**Kick-off: six-axis collaborative robot arm with a laser welding head**

Small sheet-metal shops cannot find enough welders. They need an arm that a worker leads along a seam by hand and that then repeats the weld. We plan 300 a year.

**Arm**
- Payload 10 kg, welding head included; 1,315 mm from shoulder to wrist.
- 120°/s at base and shoulder, 180°/s at elbow and wrist. Base and wrist axes turn at least 300° each way.
- Repeatability ±0.1 mm.
- At most 65 kg with its pedestal. Footing within a 300 mm circle, shoulder axis at least 280 mm above the table.
- The table offers four M12 screws from below on a 160 mm circle. Tool face to ISO 9409-1-50-4-M6.
- The cabinet supplies 48 V, 500 W on average.

**Welding head**
- Laser: 1.5 kW, QBH connector, 50 µm fibre, 0.06 rad half-angle. Argon at 0.1 bar and water at 3 bar come in 4 mm hoses. Fibre and hoses hang from the cell's boom.
- The spot must weave in lines and circles, at least 3.5 mm wide.
- At most 380 mm from the fibre receiver's end to the tip, to get between clamps.
- A 200 N push on the tip must bend nothing.
- The protective window is changed at the cell without tools.

**Safety and surroundings**
- The arm stops on contact with a person; forces are measured to ISO/TS 15066.
- One person can move it without drive power or mains (ISO 10218-1).
- Joints keep out grinding dust and splashes.

**Cost**
- Works cost €17,000 for arm, head and pedestal, without laser and cabinet. Tooling €120,000 in all.

Processes and suppliers are open.

---

**What the load asks of each axis**

The worst case is the arm stretched out level. The tool face can then lie 167 mm beyond the first wrist axis (126 mm one way, 110 mm square to it). The payload alone puts 10 × 9.81 × (1.315 + 0.167) = 145 N·m on the shoulder. With the arm's own weight I estimate 303 N·m there and about 135 N·m at the elbow. At the first wrist axis the payload makes 16 N·m, before its overhang and the wrist's own weight.

An emergency stop on the brakes is harder. I estimate 830, 385 and 123 N·m at shoulder, elbow and wrist, and size the structure for these. The reducers bear them only as rare shocks, which their supplier has to confirm, above all for the elbow. If he cannot, that joint needs a weaker brake.

**Links that pass each other**

A forked elbow would carry the forearm between two bearings, but it keeps the links from folding close together. I set them side by side. The upper arm runs 190 mm beside the base axis, and the forearm comes back 157 mm, so their tubes pass with 54 mm between them. The links measure 675 and 640 mm, which gives the 1,315 mm.

**One joint in three sizes**

Six different joints would multiply patterns and spares. One design in three sizes serves base and shoulder, elbow, and the three wrist axes. Each has a hollow strain wave reducer with a crossed roller output bearing, a frameless motor, a brake and two encoder tracks. Strain wave gears have practically no backlash, which the repeatability needs.

| | Base, shoulder | Elbow | Wrist |
|---|---|---|---|
| Reducer | size 32, 120:1 | size 25, 100:1 | size 17, 100:1 |
| Motor × ratio × 0.65 | 335 N·m | 156 N·m | 32 N·m |
| Rated / peak | 281 / 459 N·m | 140 / 204 N·m | 32 / 70 N·m |
| Brake × ratio | 540 N·m | 250 N·m | 80 N·m |

At 120°/s the shoulder motor turns at 20 × 120 = 2,400 rpm, the speed it is wound for.

The shoulder's 303 N·m lies over the reducer's average rating and under its peak. The next reducer size does not fit the 165 mm housing, and a larger one adds mass and cost to two joints. I keep size 32, and the controller watches the average over a work cycle.

Sixteen M5 screws of class 12.9 hold the large output: 16 × 10 kN × 0.15 × 0.042 m = 1,000 N·m of friction against 830.

**Sensing contact within the cost**

A torque sensor in every joint would be the direct way to feel contact, but six of them weigh heavily on €17,000. I estimate contact from motor current and from the difference between the motor's and the output's encoder. This is less sensitive and must be proven by measurement.

**Seams that locate, pull tight and seal**

Every seam from the foot to the tool housing is a spigot in a socket with one dowel and a ring of radial countersunk screws. The threads stand 0.15 mm further out than the countersinks, so tightening draws the spigot onto its floor. At the upper arm's root, 830 N·m puts 2 × 830 / (12 × 0.073) = 1.9 kN on the worst M5.

A silicone band covers the screws and presses a PTFE ring on the opposite face. The same seal therefore serves fixed and turning seams.

**Castings for 300 arms**

Milled from solid, the upper arm needs a 29 kg billet for a part of about 3 kg. Die casting needs a die for each of six shapes, which would take most of the tooling money or more. I choose sand-cast A356 with cored insides for foot, housings, upper arm and forearm, and machine only seats, faces and holes. Walls are mostly 4 mm. The upper arm's 115 mm tube sees 830 N·m / 37,400 mm³ = 22 MPa, so stiffness sets its diameter.

Caps are moulded in PC-ABS and bands in silicone, because their moulds are small. Output flanges and motor shafts are turned from 7075, cable tubes from 6061.

The pedestal is welded: two 271 mm plates on a square tube of 158.75 mm. Its top is faced flat after welding. With the foot it puts the shoulder axis at 143 + 70 + 99 = 312 mm.

**Wires through the middle**

An outside cable would wind up 0.86 m at the base for 600° of travel (π × 0.165 m × 600/360). The supply and bus wires instead run through the hollow shafts and take up each turn as twist. They are loose fine-stranded PTFE wires in a braid, tied 218 mm apart at the base and 142 mm apart at the wrist. I estimate that a full turn uses 82 to 85 % of the twist they bear. Fibre and hoses stay on the boom.

Brakes and gate drivers have a supply of their own, which the emergency stop cuts. A separate rescue supply can open the brakes while no motor bridge is live.

**A folded beam in a short head**

A spinning wedge draws only circles, so two galvanometer mirrors do the weaving. A 40 mm collimating lens makes the beam 2 × 40 × 0.06 = 4.8 mm wide. A 100 mm lens would add 60 mm to the 339 mm head and break the 380 mm limit. With a 150 mm focus lens the spot is 50 µm × 150/40 = 0.19 mm. A fixed mirror between the moving ones folds the path. Swings of 0.6° and 0.4° each way move the spot 3.4 and 5.2 mm a degree, so both sweep about 4.1 mm.

The head's blocks are milled from 6061 and sealed by O-rings, yet meet metal to metal. Focus lens and window sit in front drawers; thumb screws hold the window's.

The nozzle tube is tempered 42CrMo4. A 200 N push 92 mm beyond its holder makes 18.4 N·m / 56 mm³ = 330 MPa, too much for plain stainless.

**Bought parts**

Reducers, motors, brakes, encoders, bearings, galvanometers, optics, connectors and fittings are bought.

**Assembly and service**

Each joint is built on the bench: stator, then reducer with shaft and rotor from the output end; bearing, brake, encoder and board from the cap end. The arm then grows upward from the foot. At each seam the slide ring goes on, the wires are threaded, the screws tightened and the band stretched over them. Each cap meets its housing in a slanted plane, so the board lies open from the side. With the joint parted, its tube screws loosened and its board and any heat bridge off, the encoder cartridge draws out first, then, once the ring nut is off, the brake. The head is built in clean air and returns to its bracket on two dowels.

**Check against the brief**

- **Payload 10 kg:** met for lifts and work cycles with its centre near the tool face, 303 N·m at the shoulder against a peak of 459; missed for continuous work stretched out level, 303 against 281 N·m rated. There it can carry 10 − 22 / (9.81 × 1.482) = 8.5 kg without pause. Before the housing patterns are ordered, the buyer must say whether that is enough, or whether the shoulder alone gets the next reducer, size 40, in a wider housing, at more cost. That reducer weighs about 4.4 × (40/32)³ = 8.6 kg instead of 4.4, so a second one in the base would break the 65 kg limit, and even with one the mass must be checked again. At 10 kg the elbow's estimated 135 N·m is too near its rated 140 to count as met for continuous work; it must be worked out from the parts' masses before release.
- **Reach:** met, 1,315 mm.
- **Speeds:** met by calculation at 120 and 180°/s. Base and shoulder motors turn at the 2,400 rpm they are wound for, elbow and wrist motors at 30 × 100 = 3,000 rpm, wound for 3,000 and 3,500.
- **Travel:** met by the joints themselves, 360° each way at base and wrist; with the head's fibre and hoses connected, to be tested. There are no hard stops, so the controller guards the limits. Wire life is to be tested.
- **Repeatability:** to be tested.
- **Mass:** met by estimate, 57 of 65 kg.
- **Footing and shoulder height:** met, 271 mm (at most 300) and 312 mm (at least 280).
- **Table screws, tool face, fibre and hose connections:** met, with four M12 threads on a 160 mm circle, four M6 on a 50 mm circle in the face of a 63 mm spigot, a QBH receiver and 4 mm push-in fittings for 10 bar.
- **48 V, 500 W:** about 480 W average is an estimate, to be tested. A shoulder lift at rated torque and full speed gives 281 × 2.09 = 590 W at the joint and draws more than that, for seconds only.
- **1.5 kW through the head:** the receiver is rated 2 kW; heating of mirrors and lenses is to be tested.
- **Weave:** met, 4.1 mm in lines and circles (at least 3.5).
- **Head length:** met, 339 of 380 mm.
- **200 N on the tip:** to be tested. The bracket's 12 mm wide foot is the weak place: 52 N·m over 6 mm asks 8.7 kN of two M5 screws. Their preload must be shown to exceed that, or the foot be made wider. In some poses the wrist brakes slip first.
- **Window change without tools:** the drawer comes out by hand; pressing the window out past its O-ring with a finger is to be tested.
- **Contact forces, dust and splashes:** to be tested.
- **Moving without power:** provided by the rescue supply while the joints' controllers work, to be tested; missed for a joint whose controller is dead. Its cap must come off to reach the release button, and the arm must be supported. Before release, each joint needs a guarded and sealed button on the outside that works without the controller and opens the brake only for a moment at each press. One person can then bring the arm down in steps, and a held button cannot drop it, to be tested under full load. Still to be worked out are the circuit that times the pulse, its length under full load, a plug for the button on each drive board, and a place in each joint where the button clears board and wires. The model still lacks these outside buttons.
- **Volume and cost:** not costed; quotes for 300 a year have to be set against the €17,000 and the €120,000 before release. Sand castings, three joint sizes, small moulds and no torque sensors serve both.

design.py (build123d, millimetres) builds the pieces and their assembly, and ends with product, the parts list, where each made piece names the folder of its shop programs. Its other words: bodies: what moves as one, the first standing still; joins: how the copies of a body hold; joints: a tree, each at 0 in the pose drawn; couples: gears, screws, belts and cables; order: each copy with the way it comes from, and how far; show: about six seconds of the product at work; stands: false if it is held, hung or bolted down; mounted: what a wall, door or bench holds; yearly: how many are made in a year; spec: the ratings, loads, sizes and flows of such a product; drives: what moves each axis; tools: tool points with their payload; harnesses: wires and cables with their ends, holds and runs, cut to length. Part 1 of 4:

FILE: design.py
"""Six-axis laser welding cobot: 10 kg payload, 1,315 mm from shoulder to wrist, with a two-mirror wobble head."""

from dataclasses import dataclass, replace
from functools import cache
from math import atan2, cos, degrees, pi, radians, sin, sqrt, tan

from build123d import *


# ---------------------------------------------------------------- sizes

UPPER_ARM = 675  # J2 to J3
FOREARM = 640  # J3 to J4
FOREARM_OFFSET = 68  # elbow ring to the forearm's tube
BASE_TURN = 148  # pedestal and foot on the floor
POSE = (0, -113, 49, 116.7, 87, 0)  # each output against its housing's side port
ELBOW_TRAVEL = 167  # each way from the stretched arm
TRAVEL = 360
WOBBLE = (0.6, 0.4)  # degrees each way from the trimmed zero; the mirrors move the focus 3.4 and 5.2 mm a degree, so both sweep 4 mm

# Pedestal
PLATE_D, PLATE_T, PLATE_EDGE = 271, 15.88, 1
COLUMN_W, COLUMN_WALL, COLUMN_R, COLUMN_H = 158.75, 6.35, 9, 112
TOP_PLATE_T = 15.12  # faced
PEDESTAL_H = PLATE_T + COLUMN_H + TOP_PLATE_T
PLATE_OPENING = 100
ANCHOR_CIRCLE = 160  # four M12, bolted from under the table

# Foot
FOOT_D, FOOT_H, FOOT_FLANGE = 212, 70, 20
FOOT_FLARE_TOP = 54
FOOT_BOLTS, FOOT_BOLT_CIRCLE, FOOT_BOLT_START = 6, 188, 11
FOOT_BOLT_SINK, FOOT_BOLT_L, FOOT_THREAD = 8, 20, 10  # 8 mm of each bolt bear in a blind thread, clear of the column and its weld
FOOT_RIB = 30
FOOT_ROOM, FOOT_CEILING, FOOT_TIE = 148, 55, 46
BASE_SOCKET_ANGLE, BASE_SOCKET_Z, BASE_SOCKET_SEAT = FOOT_BOLT_START - 30, 40, 80
EARTH_ANGLE, EARTH_R = 70, 62  # to each side of the socket

# Links
UPPER_ARM_D = 115
SHOULDER_FLARE, ELBOW_FLARE = 95, 70
BEND_LENGTH = 100
LINK_WALL = 4

# Common to all joints
SHELL_WALL = 4
SOCKET_DEPTH = 8  # middle of the seam ring to the socket's floor
SOCKET_FLOOR = 6
SEAM_GAP = 0.6  # under the slide ring
SEAM_SCREW_Z = -0.6  # the countersinks lie 1.5 diameters or more from the lip's end
SEAM_DRAW = 0.15  # the threads lie so much further out than the countersinks, so that the screws draw each spigot onto its floor
SLIDE_T, SLIDE_PLAY, RING_SQUEEZE = 1.5, 0.4, 0.5  # each seam ring presses a slide ring on the face beyond the seam
SLIP = 0.04  # clearance of pilots and bonded seats
SEAM_SLIP = 0.1  # clearance of the spigots
BEARING_SLIP = 0.03  # for retaining compound
JOURNAL_SLIP = 0.02  # of all that the ring nut clamps on a motor shaft
DOWEL_GRIP, DOWEL_PLAY = 0.02, 0.02
RING_STRETCH = 0.021  # the seam rings are moulded so much under their seats
LEAD_IN = 0.5
GASKET_T, GASKET_GAP = 1.5, 1.2  # the feet of the cap's bosses set the gap
CAP_DRAFT = 2
OUTPUT_PROUD = 3  # the reducer's output ring over its case
INPUT_GRIP = 4  # of the input screws in the wave generator
BRAKE_PILOT, READER_PILOT, SPLINES, SPLINE_H = 1.5, 1, 16, 1.2
RING_HUB, RING_WEB, AIR_GAP = 5, 1.5, 0.5  # the motor's encoder ring
NUT_H, NUT_PITCH, COLLAR_T, OUTPUT_RING_HUB = 3, 0.75, 1, 3
BOARD_T, MOTOR_PEG_D = 1.6, 3
ARM_BUS, WRIST_BUS = "Mini-Fit 2x5", "Nano-Fit 2x5"
BUS_PEGS = {ARM_BUS: (3, 16.8), WRIST_BUS: (1.7, 10)}  # diameter and pitch of each socket's two pegs
SHORT_POST, WIRE_PLATE_T, WIRE_PLATE_W, TIE_PITCH = 5, 1.52, 8, 7
BRIDGE_TIP, BRIDGE_LEG, BRIDGE_BACK, BRIDGE_W, BRIDGE_T = 23, 41.5, 49.5, 38, 4  # the heat bridge under the large boards' power stage
PAD_T, PAD_GAP, PAD_L = 1.5, 1.2, 18

PITCH = {2.5: 0.45, 3: 0.5, 4: 0.7, 5: 0.8, 6: 1, 8: 1.25, 12: 1.75}
CLEARANCE = {2.5: 2.9, 3: 3.4, 4: 4.5, 5: 5.5, 6: 6.6, 8: 9}
CAP_HEAD = {2.5: 4.5, 3: 5.5, 4: 7, 5: 8.5, 6: 10, 8: 13}
COUNTERBORE = {3: 6.5, 4: 8}  # DIN 974-1
HEX_KEY = {2.5: 2, 3: 2.5, 4: 3, 5: 4, 6: 5, 8: 6}
SUNK_HEAD = 2.24  # ISO 10642, in diameters
DRILL_POINT = 0.3  # 118 degrees, in diameters


@dataclass(frozen=True)
class Reducer:
    """Hollow strain wave unit of the high-torque series, with its crossed roller bearing and seals."""
    size: int
    ratio: int
    flange_d: float
    flange_t: float
    flange_circle: float
    body_d: float
    depth: float
    output_z: float
    length: float
    bore: float
    shaft_d: float
    output_d: float
    output_circle: float
    output_screws: int
    screw: int
    input_d: float
    input_circle: float
    input_screw: int
    torque: int
    grams: tuple


@dataclass(frozen=True)
class Motor:
    """Frameless 48 V torque motor."""
    d: float
    stack: float
    winding: float
    gap_d: float
    bore: float
    rim: float
    slots: int
    torque: float
    rpm: int
    amps: float
    wire: str
    grams: tuple


@dataclass(frozen=True)
class Brake:
    """Slim spring-applied brake; its disc floats on a splined steel hub, which is keyed to the shaft."""
    d: float
    height: float
    torque: float
    key: tuple  # DIN 6885 A: width and height, length, depth in the shaft
    grams: tuple


@dataclass(frozen=True)
class Board:
    """Drive board: half sizes, posts and the places of its sockets."""
    name: str
    half_x: float
    half_y: float
    half_diagonal: float
    post_x: float
    post_y: float
    bus_x: float
    bus_y: float
    motor_x: float
    hole: float
    sockets: tuple  # of the bus, toward the hollow shaft and the side port


@dataclass(frozen=True)
class JointSize:
    """A joint in its own frame: z runs from the middle of the output's seam ring to the cap, x to the side port."""
    name: str
    d: float
    port_z: float
    port_x: float
    blend: float
    rim_z: float
    slant: float
    crown: float
    crown_r: float
    ring_w: float
    ring_t: float
    cap_wall: float
    cap_screw: float
    cap_screws: int
    cap_circle: float
    cap_screw_lengths: tuple
    spigot_d: float
    throat_d: float
    seam_screws: int
    screw_lengths: tuple  # seam, output, reducer flange, brake, input
    output_face: float
    ledge: float
    barrel_d: float
    bearing: tuple  # name, bore, outside, width
    tail_bearing: tuple
    tube_d: float
    tube_bore: float
    post: float
    reducer: Reducer
    motor: Motor
    brake: Brake
    board: Board
    rated: int
    peak: int
    speed: int

    port_d = property(lambda j: j.d - 2)
    face = property(lambda j: j.ring_w / 2)
    lip = property(lambda j: j.face - SEAM_GAP)
    ring_d = property(lambda j: j.d - 1)
    ring_seat = property(lambda j: j.ring_d - 2 * j.ring_t)
    ring_bore = property(lambda j: round(j.ring_seat * (1 - RING_STRETCH), 1))
    screw = property(lambda j: j.reducer.screw)
    dowel_r = property(lambda j: j.spigot_d / 2 - j.screw - 0.5)
    seat = property(lambda j: j.output_face + j.reducer.output_z)
    input_end = property(lambda j: j.output_face - 1 + j.reducer.length)
    input_heads = property(lambda j: j.input_end + j.screw_lengths[4] - INPUT_GRIP)
    rotor_z = property(lambda j: j.input_end + 1)
    stack_z = property(lambda j: j.rotor_z + 2)
    stack_end = property(lambda j: j.stack_z + j.motor.stack)
    wall_z = property(lambda j: j.stack_end + j.motor.winding + 1.5)
    deck = property(lambda j: j.wall_z + j.bearing[3] + 2)
    encoder_z = property(lambda j: j.deck + j.brake.height)
    journal = property(lambda j: j.bearing[1])
    hub_z = property(lambda j: j.wall_z + j.bearing[3])
    spline_d = property(lambda j: j.bearing[2] - 3.5)
    nut_z = property(lambda j: j.encoder_z + AIR_GAP + RING_WEB)
    nut_d = property(lambda j: j.journal + 8)
    shaft_end = property(lambda j: j.nut_z + NUT_H)
    collar_top = property(lambda j: j.shaft_end + AIR_GAP + COLLAR_T)
    lid_z = property(lambda j: j.collar_top + OUTPUT_RING_HUB)
    reader_d = property(lambda j: j.journal + 24)
    reader_top = property(lambda j: j.lid_z + j.tail_bearing[3] + 1)
    board_z = property(lambda j: j.deck + j.post)
    wire_plate_z = property(lambda j: j.board_z + BOARD_T + SHORT_POST)


LARGE_BOARD = Board("Arm drive board", 44, 50, 50, 17, 41.5, -20.5, 20, -26, 21, (ARM_BUS, ARM_BUS))
ELBOW_BOARD = replace(LARGE_BOARD, name="Elbow drive board", sockets=(WRIST_BUS, ARM_BUS))
SMALL_BOARD = Board("Wrist drive board", 30, 36, 33.5, 12, 29, -14, 16, -15, 15, (WRIST_BUS, WRIST_BUS))

SHOULDER = JointSize(
    "Shoulder", d=165, port_z=99, port_x=91, blend=3, rim_z=162, slant=14, crown=193, crown_r=8, ring_w=15, ring_t=2.5,
    cap_wall=2.8, cap_screw=4, cap_screws=6, cap_circle=134, cap_screw_lengths=(20, 35, 50),
    spigot_d=146, throat_d=112, seam_screws=12, screw_lengths=(16, 16, 20, 25, 10),
    output_face=1, ledge=15, barrel_d=126, bearing=("6806", 30, 42, 7), tail_bearing=("6705", 25, 32, 4), tube_d=24, tube_bore=21.2, post=38,
    reducer=Reducer(32, 120, 147, 11, 132, 115, 32.5, 25, 65.5, 36, 44, 97, 84, 16, 5, 54, 45, 4, 178, (3060, 900, 400)),
    motor=Motor(115, 25, 6.5, 87, 72, 2.8, 24, 4.3, 2400, 22, "AWG14 silicone", (549, 372, 367)),
    brake=Brake(82, 17, 4.5, (3, 12, 1.8), (400, 45, 46)), board=LARGE_BOARD, rated=281, peak=459, speed=120)
ELBOW = JointSize(
    "Elbow", d=132, port_z=89, port_x=77, blend=4, rim_z=142, slant=14, crown=168, crown_r=7, ring_w=12, ring_t=2,
    cap_wall=2.5, cap_screw=3, cap_screws=4, cap_circle=111, cap_screw_lengths=(20, 40),
    spigot_d=116, throat_d=94, seam_screws=12, screw_lengths=(12, 12, 16, 25, 10),
    output_face=-1, ledge=13, barrel_d=100, bearing=("6805", 25, 37, 7), tail_bearing=("6704", 20, 27, 4), tube_d=18, tube_bore=15.2, post=38,
    reducer=Reducer(25, 100, 115, 9, 102, 90, 27.5, 21, 55.5, 29, 35, 76, 66, 16, 4, 42, 35.5, 3, 87, (1428, 420, 200)),
    motor=Motor(85, 23, 5.5, 63, 51, 2.2, 18, 2.4, 3000, 14, "AWG16 silicone", (291, 173, 191)),
    brake=Brake(68, 14, 2.5, (3, 10, 1.8), (230, 28, 32)), board=ELBOW_BOARD, rated=140, peak=204, speed=180)
WRIST = JointSize(
    "Wrist", d=92, port_z=65, port_x=61, blend=5, rim_z=109, slant=9, crown=126, crown_r=4, ring_w=10, ring_t=1.5,
    cap_wall=2, cap_screw=2.5, cap_screws=4, cap_circle=76, cap_screw_lengths=(16, 25),
    spigot_d=80, throat_d=66, seam_screws=8, screw_lengths=(8, 8, 12, 20, 16),
    output_face=-3, ledge=10, barrel_d=72, bearing=("6803", 17, 26, 5), tail_bearing=("6701", 12, 18, 4), tube_d=12, tube_bore=9.2, post=30,
    reducer=Reducer(17, 100, 84, 7, 74, 64, 28.5, 20, 56.5, 19, 24, 54, 46, 12, 3, 32, 25.5, 3, 31, (680, 200, 120)),
    motor=Motor(60, 10, 4.5, 43, 33, 1.8, 18, 0.5, 3500, 5, "AWG20 silicone", (68, 72, 54)),
    brake=Brake(54, 12, 0.8, (2, 8, 1.2), (120, 14, 11)), board=SMALL_BOARD, rated=32, peak=70, speed=180)
AXES = {1: SHOULDER, 2: SHOULDER, 3: ELBOW, 4: WRIST, 5: WRIST, 6: WRIST}
UPPER_ARM_SPAN = UPPER_ARM - SHOULDER.port_x - ELBOW.port_x  # ring to ring
FOREARM_SPAN = FOREARM - WRIST.port_x

# Tool end, measured forward from the last seam ring
TOOL_HOUSING_L, TOOL_TAPER, TOOL_NOSE_D = 37, 10, 82
TOOL_ROOM = 62
TOOL_FLANGE_D, TOOL_FLANGE_T, TOOL_FACE, TOOL_PILOT = 80, 4, 45, 5
ISO_SPIGOT, ISO_CIRCLE, ISO_RECESS, ISO_DOWEL = 63, 50, 31.5, 6  # ISO 9409-1-50-4-M6
TOOL_BOARD_D, TOOL_POST_CIRCLE, TOOL_TIE, TOOL_PEG = 54, 44, 12, (-5, -13)
TOOL_PORT_Z, TOOL_PORT_SEAT, TOOL_SOCKET_ANGLE, BUTTON_ANGLE = -17, 44, 60, 120
SOCKET_PITCH, SOCKET_SPOT = 0.75, 18  # M10 panel thread of the M8 sockets; room for a 12 mm socket wrench
ADAPTER_D, ADAPTER_T, ADAPTER_BORE = 68, 10, 26
BRACKET_T, HEAD_PLATE_T = 12, 6.35
BRACKET_FOOT = TOOL_FACE + ADAPTER_T
BRACKET_OUTLINE = [(BRACKET_FOOT, 29), (BRACKET_FOOT, -31), (106, -42), (165, -42), (141, -12), (124, -12), (114, 0), (72, 0), (60, 29)]
BRACKET_SCREW_Z = 22
BRACKET_BOLTS = [(113, -13), (141, -27)]
BRACKET_DOWEL_Z, PLATE_DOWELS = 15, [(109, -24), (153, -36)]
PLATE_SLOT = (4 + DOWEL_PLAY, 5.5, 3.5)  # width, length and depth: the second dowel only keeps the head plate from turning
HEAD_PLATE_OUTLINE = [(162, 3), (132, -2), (102, -2), (102, -24), (116, -42), (169, -42), (203, -82), (233, -82)]

# Head, in its own frame: the origin on the first mirror, z up the beam toward the fibre, x to the front
HEAD_AT, HEAD_TILT = (197, -18, -15), 40
HEAD_W, HEAD_FRONT, HEAD_BACK, HEAD_TOP, HEAD_BOTTOM = 36, 10, -36, 54, -74
TOWER_FRONT, TOWER_TOP, HEAD_CHAMFER = 24, 52, 1.5
COVER_W, COVER_CORNER, COVER_H, COVER_SHIFT, COVER_ROOM = 35, 7, 25, 2, 22
COLLIMATOR_FRONT, COLLIMATOR_BACK, COLLIMATOR_TOP = 16, -48, 93
SIDE_W, SIDE_FRONT, SIDE_TOP, SIDE_BOTTOM, SIDE_REAR_TOP, LID_T = 29, 28, 8, -34, 20, 1.9
SIDE_SCREWS = [(-31.5, -29.5), (15.5, -12.5), (-28, 15.5)]
SIDE_DOWELS, SIDE_SCREW_SINK = [(-32.5, -23), (13.5, -6.5)], 7.5
LID_SCREWS = [(-13, 15), (12, -21), (-32.5, -16)]
SIDE_POCKET, SIDE_POCKET_DEPTH = [(-28, 9, 6), (-15, 9, 6), (6, -13, 6), (6, -29.5, 10), (-25, -29.5, 6)], 18  # room for the leads
FACE_CORD, GROOVE_W, GROOVE_DEPTH = 1.5, 2, 1.15  # an O-ring seals each face between the head's blocks, which meet metal to metal
CHAMBER_GROOVE = [(x, z, 6) for x, z in [(-2.5, 10), (-27, 10), (-30.5, -16), (-22, -31), (5.5, -31), (9, -12), (9, 0.4)]]  # middle line
LID_GROOVE = [(-30, 11, 8), (-14, 11, 8), (8, -12, 8), (8, -31.5, 12), (-27, -31.5, 8)]  # middle line
BEAM_SEAL, COVER_SEAL = 20, 25  # bores of the round O-rings
HEAD_SEAMS = [((16, 43), (-20, 43)), ((6, -25), (-20, -25)), ((20, 32), (26, 2))]  # lines in the plate's side, between the body's sections and along the tower's foot
HEAD_SEAM_W, HEAD_SEAM_DEPTH = 1.2, 0.4
PLATE_SCREWS = [(-25, 24), (-25, -44)]
NOZZLE_X = -4
FIRST_LEG, SECOND_LEG = 90 - 2 * HEAD_TILT, 27  # the beam's fall to the fixed mirror and from it
FIXED_MIRROR_X, FIXED_MIRROR_D = -28, 12.7
MIRROR_LIP, MIRROR_APERTURE, MIRROR_PLUG_D, MIRROR_PLUG_L = 1, 11, 14, 4
MIRROR_SEAL_D, MIRROR_CORD, MIRROR_CORD_GAP = 12, 1.5, 1.2
FIXED_MIRROR_Z = FIXED_MIRROR_X * tan(radians(FIRST_LEG))
SECOND_MIRROR_Z = FIXED_MIRROR_Z - (NOZZLE_X - FIXED_MIRROR_X) * tan(radians(SECOND_LEG))
CHAMBER_DEPTH, CHAMBER_R = 27.5, 4.2
BEAM_BORE = 12
GALVO_D, GALVO_NOSE, GALVO_L, MIRROR_W, MIRROR_L = 18, 21, 22, 16, 18
MIRROR_ROOT = 10  # from the beam's axis to the mirror's edge at its shaft
DOG_D, DOG_L, GALVO_KEYWAY = 2, 1.5, 1.2  # ISO 4028 M3
PROBE_D, PROBE_L, MIRROR_PROBE_AT, WINDOW_PROBE_AT, PROBE_WAY_Z = 3, 20, (-21, -11), (-19, -9), -26
OPTIC_D, OPTIC_T, WINDOW_T, LENS_RING_L, LENS_RING_PILOT, LENS_APERTURE = 18, 3, 2, 14, 2, 14
COLLIMATOR_SAG, FOCUS_SAG = 1.31, 0.35  # crowns of the fused silica lenses, f 40 and f 150
OPTIC_CORD, OPTIC_CORD_GAP = 2, 1.6  # an O-ring presses each optic on its seat
DRAWER_W, DRAWER_H, DRAWER_DEPTH, DRAWER_FACE_W, DRAWER_FACE_T = 24, 9.5, 25, 27, 2
NAIL_GAP = 1.5  # behind the rim of the focus drawer's plate
DRAWER_SEAL_D, DOVETAIL = 19, 60  # an undercut keeps the O-ring, and under it the optic, in the drawn drawer
FOCUS_Z, WINDOW_Z, WINDOW_BLOCK_TOP = -41, -57, -49.5
FOCUS_FACE, WINDOW_FACE = (-7, 13), (-13, 6)  # each drawer's face plate, from its lens
GAS_X, GAS_Z = -26, -66
WATER_X, WATER_Z = -34, (64, 80)
FIBRE_SOCKET_D, FIBRE_SOCKET_L = 32, 55
HOLDER_D, HOLDER_L, HOLDER_HEX, HOLDER_HEX_FROM = 28, 25, 22, 6
NOZZLE_STEM_D, NOZZLE_D, NOZZLE_BORE, NOZZLE_STEM, NOZZLE_L, NOZZLE_INSERT = 10, 13, 8, 46, 82, 18
FOCUS_TRAVEL, NOZZLE_STOP_D = 17, 11.2  # a step on the stem meets the holder 2 mm before the tube reaches the window's drawer
TIP_L, TIP_D = 28, 7.5
TIP_BORE, TIP_STUD_D, TIP_STUD_L = 6, 10, 12

UP = (Align.CENTER, Align.CENTER, Align.MIN)
DOWN = (Align.CENTER, Align.CENTER, Align.MAX)
FLIP = Rot(180, 0, 0)
HERE = (Location(),)
UPRIGHT = Rot(0, HEAD_TILT, 0)  # the mirror motor's tower, in the head's frame
LEFT, RIGHT, FRONT, BACK = Rot(90, 0, 0), Rot(-90, 0, 0), Rot(0, 90, 0), Rot(0, -90, 0)


# ---------------------------------------------------------------- features

@dataclass(frozen=True)
class Holes:
    """A pattern of like holes; each place lies on the face with its z pointing out of the metal."""
    name: str
    places: list
    d: float
    depth: float
    thread: float = 0  # tapped length
    fine: float = 0  # pitch, if not coarse
    sunk: bool = False
    draw: float = 0  # of a countersink whose screw stands off its axis
    counterbore: tuple = ()  # diameter, depth
    reamed: bool = False

    pitch = property(lambda h: h.fine or PITCH[h.d])
    core = property(lambda h: round(h.d - h.pitch + 0.001, 2 if h.d < 3 else 1))
    bit = property(lambda h: h.core if h.thread else h.d)
    point = property(lambda h: DRILL_POINT * h.bit if h.bit < 12 else 0)  # larger drills are flat


def drill(*patterns):
    """Cuts hole patterns into the part that is being built."""
    for h in patterns:
        steps = [(h.d, 0), (h.d, -h.depth)]
        if 0 < h.thread < h.depth:
            steps[1:] = [(h.d, -h.thread), (h.core, -h.thread), (h.core, -h.depth)]
        if h.sunk:
            mouth = sink_d(h)
            steps[:1] = [(mouth, 0), (h.d, (h.d - mouth) / 2)]
        if h.counterbore:
            wide, deep = h.counterbore
            steps[:1] = [(wide, 0), (wide, -deep), (h.d, -deep)]
        steps[0] = (steps[0][0] + 0.2 * h.sunk, 0.1)
        tool = revolve(half_section([(0, 0.1), *steps, (0, -h.depth - h.point)]), Axis.Z, mode=Mode.PRIVATE)
        with Locations(*h.places):
            add(tool, mode=Mode.SUBTRACT)


def sink_d(holes):
    return round(SUNK_HEAD * int(holes.d) + (2 * holes.draw or 0.05), 2)


def outline(points, plane=Plane.XY):
    """A closed sketch through (x, y) or (x, y, corner radius)."""
    with BuildSketch(plane) as sketch:
        Polygon(*[p[:2] for p in points], align=None)
        for x, y, r in (p for p in points if len(p) == 3):
            fillet(sketch.vertices().sort_by_distance((x, y, 0))[0], r)
    return sketch.sketch


def half_section(points):
    """The sketch of a turned shape, through (diameter, z) or (diameter, z, corner radius)."""
    return outline([(d / 2, *rest) for d, *rest in points], Plane.XZ)


def annulus(inner, outer, low, high):
    return half_section([(inner, low), (outer, low), (outer, high), (inner, high)])


def bolt_circle(d, count, z, start=0, facing=Location()):
    return [Rot(0, 0, start + k * 360 / count) * Pos(d / 2, 0, z) * facing for k in range(count)]


def radial(angle, r, z):
    return Rot(0, 0, angle) * Pos(r, 0, z) * FRONT


def tapped(name, places, d, thread):
    """Blind threads, drilled two pitches deeper."""
    return Holes(name, places, d, thread + 2 * PITCH[d], thread)


def dowel_seats(places, d, depth):
    return Holes("dowel seats", places, d - DOWEL_GRIP, depth, reamed=True)


def dowel_holes(seats, d, depth):
    """In the piece that is set on those dowels."""
    return Holes("dowel holes", [seat * FLIP for seat in seats], d + DOWEL_PLAY, depth, reamed=True)


# ---------------------------------------------------------------- the seam: a spigot in a socket, drawn home by radial screws under a sealing ring

def port(j):
    return Pos(j.port_x, 0, j.port_z) * FRONT


def seam_places(j, d, at=Location(), draw=SEAM_DRAW):
    return [at * p for p in bolt_circle(d, j.seam_screws, SEAM_SCREW_Z + draw, 180 / j.seam_screws, FRONT)]


def socket_bore(j):
    return [(j.spigot_d + 2 * LEAD_IN, j.lip), (j.spigot_d, j.lip - LEAD_IN), (j.spigot_d, -SOCKET_DEPTH)]


def socket_holes(j, at=Location()):
    wall = (j.ring_seat - j.spigot_d) / 2
    return [Holes("seam screw holes", seam_places(j, j.ring_seat, at, draw=0), CLEARANCE[j.screw], wall + 1, sunk=True, draw=SEAM_DRAW),
            Holes("dowel hole", [at * Pos(0, j.dowel_r, -SOCKET_DEPTH)], j.screw + 0.2, 3.5)]


def spigot_holes(j, at=Location(), wall=0):
    """With a wall, the threads run through it."""
    thread = wall + 2 if wall else j.screw_lengths[0] - (j.ring_seat - j.spigot_d) / 2 + 1.5 * PITCH[j.screw]
    return [Holes("seam screw threads", seam_places(j, j.spigot_d, at), j.screw, thread + 1.6 * PITCH[j.screw], thread),
            Holes("dowel seat", [at * Pos(0, j.dowel_r, -SOCKET_DEPTH) * FLIP], j.screw - DOWEL_GRIP, 5, reamed=True)]


def spigot_flank(j, end):
    d = j.spigot_d - SEAM_SLIP
    return [(d - 2 * LEAD_IN, -SOCKET_DEPTH), (d, LEAD_IN - SOCKET_DEPTH), (d, end)]


def cut_socket(j, at):
    """Machines the socket's bore and the ring's seat into the part that is being built."""
    bore = revolve(half_section([(0, j.lip), *socket_bore(j), (0, -SOCKET_DEPTH)]), Axis.Z, mode=Mode.PRIVATE)
    seat = revolve(annulus(j.ring_seat, j.d + 4, -j.face, j.face), Axis.Z, mode=Mode.PRIVATE)
    with Locations(at):
        add([bore, seat], mode=Mode.SUBTRACT)
    drill(*socket_holes(j, at))


@cache
def make_seam_ring(j):
    """Elastic band, one width for each joint size. It is drawn as moulded; stretched on its seat, it stands up to 1 mm over the housing"""
    end = j.face - SLIDE_T + RING_SQUEEZE
    with BuildPart() as ring:
        revolve(half_section([(j.ring_bore, -j.face), (j.ring_d, -j.face, 0.5), (j.ring_d, end, 0.5), (j.ring_bore, end)]), Axis.Z)
    return ring.part


def slide_ring_face(j):
    with BuildSketch() as face:
        Circle((j.ring_d + SLIDE_PLAY) / 2)
        Circle((j.ring_seat + SLIDE_PLAY) / 2, mode=Mode.SUBTRACT)
    return face.sketch


@cache
def make_slide_ring(j):
    """The seam's seal. The lip centres it, and the band presses it on the turned face opposite with 50 to 80 N, which costs 0.3 to 0.8 N m."""
    with BuildPart() as ring:
        extrude(slide_ring_face(j), amount=SLIDE_T)
    return ring.part


# ---------------------------------------------------------------- pedestal and foot

def foot_bolt_places(z):
    return bolt_circle(FOOT_BOLT_CIRCLE, FOOT_BOLTS, z, FOOT_BOLT_START)


def foot_dowel_places(z, facing=Location()):
    return bolt_circle(FOOT_BOLT_CIRCLE, 2, z, FOOT_BOLT_START + 30, facing)


ANCHOR_THREADS = Holes("anchor threads", bolt_circle(ANCHOR_CIRCLE, 4, PLATE_T, 45), 12, PLATE_T + 7, PLATE_T + 4)
TOP_PLATE_HOLES = [Holes("foot bolt threads", foot_bolt_places(TOP_PLATE_T), 8, FOOT_THREAD + 2, FOOT_THREAD),
                   Holes("dowel seats", foot_dowel_places(TOP_PLATE_T), 8 - DOWEL_GRIP, 9, reamed=True)]
BASE_SOCKET = radial(BASE_SOCKET_ANGLE, BASE_SOCKET_SEAT, BASE_SOCKET_Z)
FOOT_BRIDGE = Rot(0, 0, BASE_SOCKET_ANGLE) * Pos(FOOT_TIE, 0, FOOT_CEILING) * FLIP  # takes the cable's twist off the socket
FOOT_POSTS = [FOOT_BRIDGE * Pos(0, side * LARGE_BOARD.post_y) for side in (1, -1)]
EARTH_STUDS = [Rot(0, 0, BASE_SOCKET_ANGLE + side * EARTH_ANGLE) * Pos(EARTH_R, 0, FOOT_CEILING) * FLIP for side in (1, -1)]  # their seats are masked against the paint
FOOT_HOLES = [Holes("bolt holes", foot_bolt_places(FOOT_FLANGE), CLEARANCE[8], FOOT_FLANGE + 1, counterbore=(14.5, FOOT_BOLT_SINK)),
              Holes("dowel holes", foot_dowel_places(0, FLIP), 8.1, 8),
              Holes("base socket thread", [BASE_SOCKET * Pos(0, 0, 25)], 20, 40, 37, fine=1.5, counterbore=(35, 25)),  # room for a 24 mm socket wrench
              Holes("post threads", FOOT_POSTS, 3, 9.5, 8.5),
              Holes("earth threads", EARTH_STUDS, 4, 10, 8.5)]


@cache
def make_floor_plate():
    with BuildPart() as plate:
        revolve(annulus(PLATE_OPENING, PLATE_D, 0, PLATE_T), Axis.Z)
        chamfer(plate.faces().sort_by(Axis.Z)[-1].outer_wire().edges(), PLATE_EDGE)
        drill(ANCHOR_THREADS)
    return plate.part


@cache
def make_column():
    with BuildPart() as column:
        with BuildSketch():
            RectangleRounded(COLUMN_W, COLUMN_W, COLUMN_R)
            RectangleRounded(COLUMN_W - 2 * COLUMN_WALL, COLUMN_W - 2 * COLUMN_WALL, COLUMN_R - COLUMN_WALL, mode=Mode.SUBTRACT)
        extrude(amount=COLUMN_H)
    return column.part


@cache
def make_top_plate():
    with BuildPart() as plate:
        revolve(annulus(PLATE_OPENING, PLATE_D, 0, TOP_PLATE_T), Axis.Z)
        chamfer(plate.edges().filter_by(GeomType.CIRCLE).sort_by(SortBy.RADIUS)[-2:], PLATE_EDGE)
        drill(*TOP_PLATE_HOLES)
    return plate.part


def foot_pocket(z, relief):
    """The sketch of one bolt pocket between two ribs; relief draws its walls back."""
    half = 180 / FOOT_BOLTS
    apex = (FOOT_RIB / 2 - relief) / sin(radians(half))
    with BuildSketch(Plane.XY.offset(z)) as pocket:
        Polygon((apex, 0), (apex + 110, -110 * tan(radians(half))), (apex + 110, 110 * tan(radians(half))), align=None)
        Circle(SHOULDER.port_d / 2 + 2 - relief, mode=Mode.SUBTRACT)
        fillet(pocket.vertices().sort_by(Axis.X)[:2], 5)
    return pocket.sketch


def foot_skin(stock=0):
    """A flared foot with six pockets; with stock, as it is cast."""
    j = SHOULDER
    with BuildPart() as skin:
        with BuildSketch(Plane.XZ):
            with BuildLine():
                rim, neck = (FOOT_D / 2 - 0.3, FOOT_FLANGE + 1), (j.port_d / 2 + 0.3, FOOT_FLARE_TOP)
                top = FOOT_H + j.lip + stock
                Polyline(neck, (j.port_d / 2 - 0.3, top), (0, top), (0, -stock), (FOOT_D / 2 + 0.3, -stock), rim)
                RadiusArc(rim, neck, 42)
            make_face()
        revolve(axis=Axis.Z)
        pocket = loft([foot_pocket(FOOT_FLANGE, 0), foot_pocket(FOOT_FLARE_TOP, 1.1)], mode=Mode.PRIVATE)
        with PolarLocations(0, FOOT_BOLTS, FOOT_BOLT_START):
            add(pocket, mode=Mode.SUBTRACT)
    return skin.part


def foot_room():
    return [(FOOT_ROOM, 0), (FOOT_ROOM, FOOT_CEILING, 6), (SHOULDER.throat_d, FOOT_CEILING), (SHOULDER.throat_d, FOOT_H - SOCKET_DEPTH)]


@cache
def make_foot():
    with BuildPart() as foot:
        add(foot_skin())
        revolve(half_section([(0, 0), *foot_room(), (0, FOOT_H)]), Axis.Z, mode=Mode.SUBTRACT)
        cut_socket(SHOULDER, Pos(0, 0, FOOT_H))
        drill(*FOOT_HOLES)
    return foot.part


# ---------------------------------------------------------------- joint housings and caps

def rim_plane(j, lift=0):
    return Plane(Pos(0, 0, j.rim_z) * Rot(0, -j.slant, 0)).offset(lift)


def rim_height(j, x):
    return j.rim_z + x * tan(radians(j.slant))


def cap_screw_places(j, z=0):
    return bolt_circle(j.cap_circle, j.cap_screws, z, 180 / j.cap_screws)


def cap_screw_seat(j):
    return j.crown - j.cap_screw - 0.3


def cap_screw_rows(j):
    """The cap's screws by length: the further from the port, the longer."""
    places = sorted(cap_screw_places(j, cap_screw_seat(j)), key=lambda p: -round(p.position.X))
    return [places[k:k + 2] for k in range(0, j.cap_screws, 2)]


def lug_width(j):
    return 2 * j.cap_screw + 3


def deck_d(j):
    """The machined pad for the brake and the posts; a cutter reaches it past the cap's lugs."""
    return min(j.barrel_d - 4, j.cap_circle - lug_width(j) - 1)


def housing_skin(j, stock=0):
    """Barrel and side port under the slanted rim; with stock, as it is cast."""
    with BuildPart() as skin:
        with Locations(Pos(0, 0, j.face - stock) * Rot(0, 0, 180)):
            Cylinder(j.d / 2, j.crown + 20, align=UP)
        with Locations(Pos(0, 0, j.port_z) * FRONT):
            Cylinder(j.port_d / 2, j.port_x + j.lip + stock, align=UP)
        fillet(skin.edges().filter_by(GeomType.BSPLINE), j.blend)
        split(bisect_by=rim_plane(j, stock), keep=Keep.BOTTOM)
    return skin.part


def housing_room(j, stock=0):
    """The cored room round the motor's barrel, open to the cap and the side port"""
    inner, floor = j.d - 2 * SHELL_WALL, j.seat + j.ledge
    deck = [(j.barrel_d, j.deck - 2), (deck_d(j), j.deck - 0.5), (deck_d(j), j.deck + stock), (0, j.deck + stock)]
    with BuildPart() as room:
        with Locations(Pos(0, 0, floor) * Rot(0, 0, 180)):
            Cylinder(inner / 2, j.crown + 30 - floor, align=UP)
        fillet(room.edges().sort_by(Axis.Z)[0], 2.5)
        reach = j.port_x - SOCKET_DEPTH - SOCKET_FLOOR
        side = revolve(half_section([(0, 0), (inner - 2, 0), (inner - 2, reach, 3), (j.throat_d, reach), (j.throat_d, j.port_x), (0, j.port_x)]), Axis.Z, mode=Mode.PRIVATE)
        with Locations(Pos(0, 0, j.port_z) * FRONT):
            add(side)
        revolve(half_section([(0, 0), (2 * j.d, 0), (2 * j.d, floor), (j.barrel_d, floor, 2.5), *deck]), Axis.Z, mode=Mode.SUBTRACT)
        for place in cap_screw_places(j):
            with BuildSketch(Plane(place).offset(rim_height(j, place.position.X) - 4 * j.cap_screw - 2)):
                with Locations((10, 0)):
                    SlotCenterToCenter(20, lug_width(j))
            extrude(amount=j.crown, mode=Mode.SUBTRACT)
    return room.part


def housing_bore(j):
    """From the mouth inward: the reducer's seat and pilot, the stator's seat, room for its winding, the seat of the rear bearing and the brake's pilot"""
    r, m, bearing_d = j.reducer, j.motor, j.bearing[2]
    mouth, pilot, stator, winding, bearing = r.flange_d + 1, r.body_d + SLIP, m.d + SLIP, m.d - 2 * m.rim + 2, bearing_d + BEARING_SLIP
    step = [(pilot, j.input_end - 5), (stator + 1, j.input_end - 5), (stator, j.input_end - 4.5)] if m.d < r.body_d else []
    return [(mouth + 1, j.face), (mouth, j.face + LEAD_IN), (mouth, j.seat), (pilot + 1, j.seat), (pilot, j.seat + LEAD_IN), *step,
            (stator, j.stack_end), (winding, j.stack_end), (winding, j.wall_z), (bearing_d + 1, j.wall_z), (bearing, j.wall_z + LEAD_IN),
            (bearing, j.deck - 0.3), (bearing_d + 0.6, j.deck), (bearing_d + 0.6, j.deck + 3)]


def post_places(board, z):
    return [Pos(x * board.post_x, y * board.post_y, z) for x in (1, -1) for y in (1, -1)]


def brake_screw_places(j, z):
    return bolt_circle(j.brake.d - 7, 3, z)


def bridge_screw_places(z):
    return [Pos((BRIDGE_LEG + BRIDGE_BACK) / 2, y, z) for y in (7, -7)]


def lead_radius(j):
    return (j.motor.d / 2 - j.motor.rim + j.motor.gap_d / 2 + 1.3) / 2


def lead_window(j):
    """The way out for the motor's leads, opposite the port"""
    inner, outer, half = 4 - lead_radius(j), -j.barrel_d / 2 - 3.5, j.motor.d / 20 + 3.5
    return [(inner, half, 3.5), (outer, half, 3.5), (outer, -half, 3.5), (inner, -half, 3.5)]


def housing_holes(j):
    r = j.reducer
    lugs = [Pos(0, 0, rim_height(j, p.position.X) + 1) * p for p in cap_screw_places(j)]
    reach = 2 * j.cap_screw + 4.5
    spot_face = (j.cap_screw + 1, 1 + round((j.cap_screw + 0.5) / 2 * tan(radians(j.slant)), 2))  # a level start for the drill
    through = j.deck - j.wall_z + 1
    return [tapped("reducer threads", bolt_circle(r.flange_circle, 12, j.seat, 15, FLIP), r.screw, j.screw_lengths[2] - r.flange_t + 1.3),
            Holes("brake threads", brake_screw_places(j, j.deck), 3, through + 1, through),
            Holes("post and bridge threads", post_places(j.board, j.deck) + bridge_screw_places(j.deck) * (j != WRIST), 3, through + 1, through),
            Holes("cap screw threads", lugs, j.cap_screw, reach + 1.2, reach, counterbore=spot_face)]


@cache
def make_housing(j):
    with BuildPart() as housing:
        add(housing_skin(j))
        add(housing_room(j), mode=Mode.SUBTRACT)
        revolve(half_section([(0, j.face), *housing_bore(j), (0, j.deck + 3)]), Axis.Z, mode=Mode.SUBTRACT)
        extrude(outline(lead_window(j), Plane.XY.offset(j.wall_z - 1)), amount=12, mode=Mode.SUBTRACT)
        cut_socket(j, port(j))
        drill(*housing_holes(j))
    return housing.part


def cap_dome(j, wall=0):
    """The cap's drafted dome, run on below the rim; with a wall, the room in it."""
    low = rim_height(j, -j.d / 2) - 5
    at = lambda z: j.d - 2 * wall - 2 * (z - j.rim_z) * tan(radians(CAP_DRAFT)) - 0.6
    with BuildPart() as dome:
        revolve(half_section([(0, low), (at(low), low), (at(j.crown - wall), j.crown - wall, j.crown_r - wall), (0, j.crown - wall)]), Axis.Z)
    return dome.part


def cap_recesses(j):
    head = CAP_HEAD[j.cap_screw] + 0.4
    with BuildPart() as recesses:
        with Locations(*cap_screw_places(j, cap_screw_seat(j))):
            Cone(head / 2, head / 2 + 0.15, j.cap_screw + 1, align=UP)
    return recesses.part


def cap_room(j):
    """The inside of the cap, round its screw bosses and through them"""
    seat, low = cap_screw_seat(j), rim_height(j, -j.d / 2) - 4
    hole, cup, taper = CLEARANCE[j.cap_screw], CAP_HEAD[j.cap_screw] + 3.2, 2 * (seat - low) * tan(radians(0.55))
    with BuildPart() as room:
        add(cap_dome(j, j.cap_wall))
        post = revolve(half_section([(0, low), (cup - taper, low), (cup + 0.2, j.crown), (0, j.crown)]), Axis.Z, mode=Mode.PRIVATE)
        with Locations(*cap_screw_places(j)):
            add(post, mode=Mode.SUBTRACT)
        with Locations(*cap_screw_places(j, low)):
            Cone((hole + taper) / 2, hole / 2, seat - low, align=UP)
    return room.part


def cap_foot_d(j):
    return 1.4 * j.cap_screw + 1.6


def cap_feet(j):
    """Each boss reaches through the gasket to its lug, so that the screw clamps solid and the boss's shoulder seals round it"""
    with BuildPart() as feet:
        with Locations(*[Pos(0, 0, rim_height(j, p.position.X)) * p for p in cap_screw_places(j)]):
            Cone(cap_foot_d(j) / 2 - 0.1, cap_foot_d(j) / 2 + 0.1, 8)
        split(bisect_by=rim_plane(j))
    return feet.part


@cache
def make_cap(j):
    with BuildPart() as cap:
        add(cap_dome(j))
        split(bisect_by=rim_plane(j, GASKET_GAP))
        add(cap_feet(j))
        add([cap_room(j), cap_recesses(j)], mode=Mode.SUBTRACT)
    return cap.part


def gasket_face(j):
    stretch = 1 / cos(radians(j.slant))
    outer, inner = j.d / 2 - 0.2, j.d / 2 - SHELL_WALL
    ears = [Pos(p.position.X * (stretch - 1), 0) * p for p in cap_screw_places(j)]
    with BuildSketch() as face:
        Ellipse(outer * stretch, outer)
        Ellipse(inner * stretch, inner, mode=Mode.SUBTRACT)
        with Locations(*ears):
            Circle(lug_width(j) / 2)
            Rectangle(inner + 1.5 - j.cap_circle / 2, lug_width(j), align=(Align.MIN, Align.CENTER))
            Circle(cap_foot_d(j) / 2 + 0.1, mode=Mode.SUBTRACT)
    return face.sketch


@cache
def make_gasket(j):
    with BuildPart() as gasket:
        extrude(gasket_face(j), amount=GASKET_T)
    return gasket.part


# ---------------------------------------------------------------- links

UPPER_ARM_END = Pos(0, 0, UPPER_ARM_SPAN) * FLIP
FOREARM_END = Pos(FOREARM_SPAN, 0, -FOREARM_OFFSET) * BACK


def link_bore(j):
    return j.spigot_d - 4 * j.screw - 3


def link_holes(j, at):
    return spigot_holes(j, at, (j.spigot_d - link_bore(j)) / 2)


def link_end(j, stock):
    """A link's spigot, from its face to its shoulder."""
    if stock:
        return [(j.spigot_d + 2 * stock, -SOCKET_DEPTH - 3 * stock), (j.spigot_d + 2 * stock, j.face - 2 * stock), (j.port_d, j.face - stock), (j.port_d, j.face)]
    return spigot_flank(j, j.face)


def add_spigot(j, at, stock):
    end = link_end(j, stock)
    spigot = revolve(half_section([(0, end[0][1]), *end, (0, j.face)]), Axis.Z, mode=Mode.PRIVATE)
    with Locations(at):
        add(spigot)


def waist(wall):
    """Draws the upper arm's flank: a flare at each end of a straight tube. Gives its two ends."""
    r, inset = UPPER_ARM_D / 2 - wall, 3 + 1.5 * wall
    low, high = (SHOULDER.port_d / 2 - 2 * wall, SHOULDER.face + inset), (ELBOW.port_d / 2 - 1.4 * wall, UPPER_ARM_SPAN - ELBOW.face - inset)
    TangentArc((r, SHOULDER_FLARE), low, tangent=(0, -1))
    Line((r, SHOULDER_FLARE), (r, UPPER_ARM_SPAN - ELBOW_FLARE))
    TangentArc((r, UPPER_ARM_SPAN - ELBOW_FLARE), high, tangent=(0, 1))
    return low, high


def upper_arm_skin(stock=0):
    with BuildPart() as skin:
        with BuildSketch(Plane.XZ):
            with BuildLine():
                low, high = waist(0)
                top = UPPER_ARM_SPAN - ELBOW.face
                Polyline(high, (high[0], top), (0, top), (0, SHOULDER.face), (low[0], SHOULDER.face), low)
            make_face()
        revolve(axis=Axis.Z)
        add_spigot(SHOULDER, Location(), stock)
        add_spigot(ELBOW, UPPER_ARM_END, stock)
    return skin.part


def upper_arm_room(past=SOCKET_DEPTH):
    with BuildPart() as room:
        with BuildSketch(Plane.XZ):
            with BuildLine():
                low, high = waist(LINK_WALL)
                a, b, top = link_bore(SHOULDER) / 2, link_bore(ELBOW) / 2, UPPER_ARM_SPAN + past
                Polyline(high, (b, high[1] + 8), (b, top), (0, top), (0, -past), (a, -past), (a, low[1] - 8), low)
            make_face()
        revolve(axis=Axis.Z)
    return room.part


@cache
def make_upper_arm():
    with BuildPart() as arm:
        add(upper_arm_skin())
        add(upper_arm_room(), mode=Mode.SUBTRACT)
        drill(*link_holes(SHOULDER, Location()), *link_holes(ELBOW, UPPER_ARM_END))
    return arm.part


BEND_START = -ELBOW.face - 2


def bend_sections(wall):
    """Circles that fan through a quarter turn, and narrow from the elbow's port to the forearm's tube."""
    sections = []
    for k in range(5):
        a = radians(90 * k / 4)
        inner, outer = (Vector(BEND_LENGTH - (BEND_LENGTH - side * ELBOW.port_d / 2) * cos(a), 0,
                               BEND_START - (FOREARM_OFFSET + BEND_START - side * WRIST.port_d / 2) * sin(a)) for side in (1, -1))
        across = inner - outer
        with BuildSketch(Plane((inner + outer) / 2, x_dir=across, z_dir=(across.Z, 0, -across.X))) as section:
            Circle(across.length / 2 - wall)
        sections.append(section.sketch)
    return sections


def forearm_skin(stock=0):
    with BuildPart() as skin:
        sections = bend_sections(0)
        loft(sections)
        extrude(sections[0], amount=BEND_START - ELBOW.lip - stock)
        extrude(sections[-1], amount=FOREARM_SPAN - WRIST.face - BEND_LENGTH)
        add_spigot(WRIST, FOREARM_END, min(stock, 2))
    return skin.part


def forearm_room(past=SOCKET_DEPTH):
    ceiling, neck = -SOCKET_DEPTH - SOCKET_FLOOR, WRIST.face + 12
    with BuildPart() as room:
        sections = bend_sections(LINK_WALL)
        loft(sections)
        extrude(sections[-1], amount=FOREARM_SPAN - neck - BEND_LENGTH)
        split(bisect_by=Plane.XY.offset(ceiling), keep=Keep.BOTTOM)
        with Locations((0, 0, ceiling)):
            Cylinder(ELBOW.throat_d / 2, -ceiling, align=UP)
        end = revolve(half_section([(0, -past), (link_bore(WRIST), -past), (link_bore(WRIST), WRIST.face + 3), (WRIST.port_d - 2 * LINK_WALL, neck), (0, neck)]), Axis.Z, mode=Mode.PRIVATE)
        with Locations(FOREARM_END):
            add(end)
    return room.part


@cache
def make_forearm():
    with BuildPart() as arm:
        add(forearm_skin())
        add(forearm_room(), mode=Mode.SUBTRACT)
        cut_socket(ELBOW, Location())
        drill(*link_holes(WRIST, FOREARM_END))
    return arm.part


# ---------------------------------------------------------------- inside a joint, made pieces

HUB_L, HUB_WALL = 4.5, 4


def flange_outside(j):
    hub, front = j.tube_d + 2 * HUB_WALL, -SOCKET_DEPTH - HUB_L
    return [(hub - 1, front), (hub, front + LEAD_IN), (hub, -SOCKET_DEPTH), *spigot_flank(j, j.lip)]


def flange_inside(j):
    """From the reducer's side: room for its case, the pilot on its output ring, room for its shaft, the cable tube's seat."""
    r, f = j.reducer, j.output_face
    cup = [(r.body_d + 1.5, j.lip), (r.body_d + 1.5, f + 2), (r.output_d + 1, f + 2), (r.output_d + SLIP, f + 1.5), (r.output_d + SLIP, f)]
    return [*cup, (r.shaft_d + 3, f), (r.shaft_d + 3, f - 2), (j.tube_d + 1, f - 2), (j.tube_d, f - 2.5), (j.tube_d, -SOCKET_DEPTH - HUB_L)]


def output_screw_places(j):
    return bolt_circle(j.reducer.output_circle, j.reducer.output_screws, -SOCKET_DEPTH, 0, FLIP)


def tube_screw_places(j):
    """Two set screws turn the cable tube with the output; their key passes between the output screws' heads."""
    return [radial(angle + 180 / j.reducer.output_screws, j.tube_d / 2 + HUB_WALL, -SOCKET_DEPTH - 2) for angle in (0, 90)]


def flange_holes(j):
    return [*spigot_holes(j), Holes("output screw holes", output_screw_places(j), CLEARANCE[j.screw], j.output_face + SOCKET_DEPTH + 0.5),
            Holes("tube screw threads", tube_screw_places(j), 2.5, HUB_WALL + 2.2, HUB_WALL + 1.2)]


@cache
def make_output_flange(j):
    with BuildPart() as flange:
        revolve(half_section(flange_outside(j) + flange_inside(j)), Axis.Z)
        drill(*flange_holes(j))
    return flange.part


def tube_outside(j):
    """From the tail: one seat for the bearing and the output's encoder ring, their collar, and the shank."""
    seat, collar, d, front = j.tail_bearing[1] - JOURNAL_SLIP, j.tail_bearing[1] + 1.9, j.tube_d - SLIP, -SOCKET_DEPTH - HUB_L
    return [(seat - 0.6, j.reader_top), (seat, j.reader_top - 0.3), (seat, j.collar_top), (collar, j.collar_top),
            (collar, j.collar_top - COLLAR_T), (d, j.collar_top - COLLAR_T), (d, front + 0.3), (d - 0.6, front)]


def tube_inside(j):
    """Both mouths are flared for the wires."""
    front = -SOCKET_DEPTH - HUB_L
    return [(j.tube_bore + 0.7, front), (j.tube_bore, front + 1), (j.tube_bore, j.reader_top - 1), (j.tube_bore + 0.7, j.reader_top)]


@cache
def make_cable_tube(j):
    with BuildPart() as tube:
        revolve(half_section(tube_outside(j) + tube_inside(j)), Axis.Z)
    return tube.part


def rotor_seat_end(j):
    """The wrist's seat is too slim for counterbores: it ends under the heads of the input screws, which stand free in the rotor's bore."""
    return j.input_heads if j == WRIST else j.stack_end + 2


def shaft_outside(j):
    """From the tail: one journal for ring nut, encoder ring, brake hub and bearing, its shoulder, the rotor's seat and the rotor's shoulder."""
    journal, shoulder, rotor, collar = j.journal - JOURNAL_SLIP, j.journal + 2.4, j.motor.bore - SLIP, j.motor.bore + 4
    end = rotor_seat_end(j)
    return [(journal - 1, j.shaft_end), (journal, j.shaft_end - LEAD_IN), (journal, j.wall_z), (shoulder, j.wall_z), (shoulder, end),
            (rotor - 0.6, end), (rotor, end - 0.3), (rotor, j.rotor_z), (collar, j.rotor_z), (collar, j.input_end - 3)]


def shaft_inside(j):
    pilot = j.reducer.input_d + SLIP / 2
    return [(pilot + 1, j.input_end - 3), (pilot, j.input_end - 2.5), (pilot, j.input_end), (j.tube_d + 1, j.input_end), (j.tube_d + 1, j.shaft_end)]


def shaft_thread_end(j):
    return j.nut_z - 2 * NUT_PITCH

def key_place(j):
    """The middle of the keyway's floor."""
    return radial(0, j.journal / 2 - j.brake.key[2], (j.hub_z + j.nut_z - RING_HUB) / 2)


def shaft_holes(j):
    r, top = j.reducer, rotor_seat_end(j)
    return Holes("input screw holes", bolt_circle(r.input_circle, 6, top), CLEARANCE[r.input_screw], top - j.input_end + 0.5,
                 counterbore=(COUNTERBORE[r.input_screw], top - j.input_heads) if top > j.input_heads else ())


@cache
def make_motor_shaft(j):
    with BuildPart() as shaft:
        revolve(half_section(shaft_outside(j) + shaft_inside(j)), Axis.Z)
        with BuildSketch(Plane(key_place(j))):
            SlotOverall(j.brake.key[1], j.brake.key[0])
        extrude(amount=j.brake.key[0], mode=Mode.SUBTRACT)
        drill(shaft_holes(j))
    return shaft.part


def nut_holes(j):
    return Holes("pin wrench holes", bolt_circle(j.journal + 4.2, 4, j.shaft_end), 2, NUT_H + 0.5)


@cache
def make_ring_nut(j):
    with BuildPart() as nut:
        revolve(annulus(j.journal, j.nut_d, j.nut_z, j.shaft_end), Axis.Z)
        drill(nut_holes(j))
    return nut.part


BRIDGE_H, BRIDGE_SCREW_SEAT = SHOULDER.post - PAD_GAP, 28
BRIDGE_HOLES = Holes("screw holes", bridge_screw_places(BRIDGE_H), CLEARANCE[3], BRIDGE_H + 0.5, counterbore=(6, BRIDGE_H - BRIDGE_SCREW_SEAT))


def bridge_outline(front):
    return [(front, BRIDGE_W / 2), (front, -BRIDGE_W / 2), (BRIDGE_BACK, -BRIDGE_W / 2), (BRIDGE_BACK, BRIDGE_W / 2)]


@cache
def make_heat_bridge():
    """Leads the transistors' heat from their vias through a gap pad to the housing's deck: about 3 K/W in all, 30 K at 10 W."""
    with BuildPart() as bridge:
        extrude(outline(bridge_outline(BRIDGE_LEG)), amount=BRIDGE_H)
        extrude(outline(bridge_outline(BRIDGE_TIP), Plane.XY.offset(BRIDGE_H)), amount=-BRIDGE_T)
        drill(BRIDGE_HOLES)
    return bridge.part


def board_outline(b):
    reach = round(b.half_diagonal * sqrt(2))
    quarter = [(b.half_x, reach - b.half_x), (reach - b.half_y, b.half_y)]
    half = quarter + [(-x, y) for x, y in quarter[::-1]]
    return half + [(-x, -y) for x, y in half]


def socket_places(b):
    """The two bus sockets and the motor's."""
    return [(b.bus_x, b.bus_y), (b.bus_x, -b.bus_y), (b.motor_x, 0)]


def peg_holes(socket, at):
    d, pitch = BUS_PEGS[socket]
    return Holes("peg holes", [Pos(at[0], at[1] + side * pitch / 2, BOARD_T) for side in (1, -1)], d, BOARD_T + 1)


@cache
def make_drive_board(b):
    *bus, motor = socket_places(b)
    with BuildPart() as board:
        extrude(outline(board_outline(b)), amount=BOARD_T)
        Hole(b.hole / 2)
        with Locations(*post_places(b, 0)):
            Hole(1.6)
        with Locations(motor):
            Hole(MOTOR_PEG_D / 2)
        drill(*map(peg_holes, b.sockets, bus))
    return board.part


def wire_plate_face(b):
    """A bar across two posts, with a pair of slots for each cable tie."""
    with BuildSketch() as face:
        SlotCenterToCenter(2 * b.post_y, WIRE_PLATE_W, rotation=90)
        with Locations((0, b.post_y), (0, -b.post_y)):
            Circle(1.6, mode=Mode.SUBTRACT)
        with Locations((0, 0), (0, -b.bus_y)):
            with GridLocations(0, TIE_PITCH, 1, 2):
                SlotOverall(4, 2, mode=Mode.SUBTRACT)
    return face.sketch


@cache
def make_wire_plate(b):
    with BuildPart() as plate:
        extrude(wire_plate_face(b), amount=WIRE_PLATE_T)
    return plate.part


# ---------------------------------------------------------------- inside a joint, bought units

def reducer_output_threads(j):
    return Holes("output threads", bolt_circle(j.reducer.output_circle, j.reducer.output_screws, j.output_face, 0, FLIP), j.screw, 1.5 * j.screw, 1.5 * j.screw)


def reducer_input_threads(j):
    return Holes("input threads", bolt_circle(j.reducer.input_circle, 6, j.input_end), j.reducer.input_screw, 4.5, 4.5)


@cache
def make_reducer_case(j):
    r, front = j.reducer, j.output_face + OUTPUT_PROUD
    with BuildPart() as case:
        revolve(half_section([(r.output_d + 0.9, front), (r.body_d - 1.6, front), (r.body_d, front + 0.8), (r.body_d, j.seat - r.flange_t),
                              (r.flange_d, j.seat - r.flange_t), (r.flange_d, j.seat), (r.body_d, j.seat), (r.body_d, j.seat + r.depth - 0.8),
                              (r.body_d - 1.6, j.seat + r.depth), (r.shaft_d + 0.9, j.seat + r.depth), (r.shaft_d + 0.9, j.seat - 2), (r.output_d + 0.9, j.seat - 2)]), Axis.Z)
        drill(Holes("flange holes", bolt_circle(r.flange_circle, 12, j.seat, 15), r.screw + 0.5, r.flange_t))
    return case.part


@cache
def make_reducer_output(j):
    r = j.reducer
    with BuildPart() as output:
        revolve(annulus(r.shaft_d + 0.9, r.output_d, j.output_face, j.seat - 2.3), Axis.Z)
        chamfer(output.edges().filter_by(GeomType.CIRCLE), LEAD_IN)
        drill(reducer_output_threads(j))
    return output.part


@cache
def make_wave_generator(j):
    r, collar = j.reducer, j.seat + j.reducer.depth + 0.4
    with BuildPart() as shaft:
        revolve(half_section([(r.bore, j.output_face - 1), (r.shaft_d, j.output_face - 1), (r.shaft_d, collar), (r.input_d, collar),
                              (r.input_d, j.input_end - LEAD_IN), (r.input_d - 1, j.input_end), (r.bore, j.input_end)]), Axis.Z)
        drill(reducer_input_threads(j))
    return shaft.part


@cache
def make_stator(j):
    m = j.motor
    with BuildPart() as stack:
        revolve(annulus(m.gap_d, m.d, j.stack_z, j.stack_end), Axis.Z)
        chamfer(stack.edges().filter_by(GeomType.CIRCLE).sort_by(SortBy.RADIUS)[-2:], 0.3)
        with Locations(*bolt_circle(m.gap_d, m.slots, j.stack_z)):
            Box(2.4, 1.2, m.stack, align=UP, mode=Mode.SUBTRACT)
    return stack.part


@cache
def make_windings(j):
    m = j.motor
    with BuildPart() as windings:
        for low, notch in ((j.stack_z - m.winding, j.stack_z - m.winding), (j.stack_end, j.stack_end + m.winding)):
            revolve(annulus(m.gap_d + 2.6, m.d - 2 * m.rim, low, low + m.winding), Axis.Z)
            with Locations(*bolt_circle(2 * lead_radius(j), m.slots, notch, 180 / m.slots)):
                Box(m.d / 5, 1, 1.5 * m.winding, mode=Mode.SUBTRACT)
    return windings.part


@cache
def make_rotor(j):
    m = j.motor
    with BuildPart() as rotor:
        revolve(annulus(m.bore, m.gap_d - 1.2, j.rotor_z, j.stack_end + 2), Axis.Z)
        chamfer(rotor.edges().filter_by(GeomType.CIRCLE).sort_by(SortBy.RADIUS)[:2], LEAD_IN)
        with Locations(*bolt_circle(m.gap_d - 1.2, m.slots + m.slots // 12 * 2, j.rotor_z)):
            Box(4, 0.5, m.stack + 4, align=UP, mode=Mode.SUBTRACT)
    return rotor.part


@cache
def make_bearing_ring(bearing, outer):
    _, bore, d, width = bearing
    race = bore + 0.32 * (d - bore)
    with BuildPart() as ring:
        revolve(annulus(race + 0.1, d, 0, width) if outer else annulus(bore, race, 0, width), Axis.Z)
        rims = ring.edges().filter_by(GeomType.CIRCLE).sort_by(SortBy.RADIUS)
        chamfer(rims[-2:] if outer else rims[:2], 0.3)
    return ring.part


@cache
def make_brake_body(j):
    """Friction flange, armature and coil body, with the disc's room between them. Its pilot enters the bearing's seat, and its recess centres the reader."""
    b, bore, pilot, nose, recess = j.brake, j.spline_d + 1, j.bearing[2], j.deck - BRAKE_PILOT, j.encoder_z - READER_PILOT - 0.2
    with BuildPart() as body:
        revolve(half_section([(bore, nose), (pilot - 0.6, nose), (pilot, nose + 0.3), (pilot, j.deck), (b.d, j.deck), (b.d, j.encoder_z),
                              (j.reader_d, j.encoder_z), (j.reader_d, recess), (bore, recess)]), Axis.Z)
        revolve(annulus(j.journal, b.d - 13, j.deck + 2, j.deck + 5.2), Axis.Z, mode=Mode.SUBTRACT)
        for z in (2, 5.2, 7.2):
            revolve(annulus(b.d - 2, b.d, j.deck + z - 0.2, j.deck + z + 0.2), Axis.Z, mode=Mode.SUBTRACT)
        drill(Holes("screw holes", brake_screw_places(j, j.encoder_z), 3.2, b.height))
    return body.part


def spline(j, z, play=0):
    with BuildSketch(Plane.XY.offset(z)) as teeth:
        with PolarLocations(j.spline_d / 2 - SPLINE_H, SPLINES):
            Rectangle(3 * SPLINE_H, round(j.spline_d / 11, 1) + play)
        Circle(j.spline_d / 2 - SPLINE_H + play)
        Circle(j.spline_d / 2 + play, mode=Mode.INTERSECT)
    return teeth.sketch


@cache
def make_brake_hub(j):
    width, _, depth = j.brake.key
    length = j.nut_z - RING_HUB - j.hub_z
    with BuildPart() as hub:
        extrude(spline(j, j.hub_z), amount=length)
        revolve(annulus(j.journal + 2.4, j.brake.d, j.hub_z, j.hub_z + 0.5), Axis.Z, mode=Mode.SUBTRACT)  # it bears on the inner ring only
        with BuildSketch(Plane.XY.offset(j.hub_z)):
            Circle(j.journal / 2)
            Rectangle(j.journal / 2 + width - depth + 0.1, width + JOURNAL_SLIP, align=(Align.MIN, Align.CENTER))
        extrude(amount=length, mode=Mode.SUBTRACT)
    return hub.part


@cache
def make_brake_disc(j):
    with BuildPart() as disc:
        with BuildSketch(Plane.XY.offset(j.deck + 2.1)):
            Circle(j.brake.d / 2 - 7.5)
        extrude(amount=3)
        extrude(spline(j, j.deck, SLIP), amount=6, mode=Mode.SUBTRACT)
    return disc.part


@cache
def make_key(j):
    width, length, _ = j.brake.key
    with BuildPart() as key:
        with BuildSketch():
            SlotOverall(length - 0.1, width)
        extrude(amount=width)
    return key.part
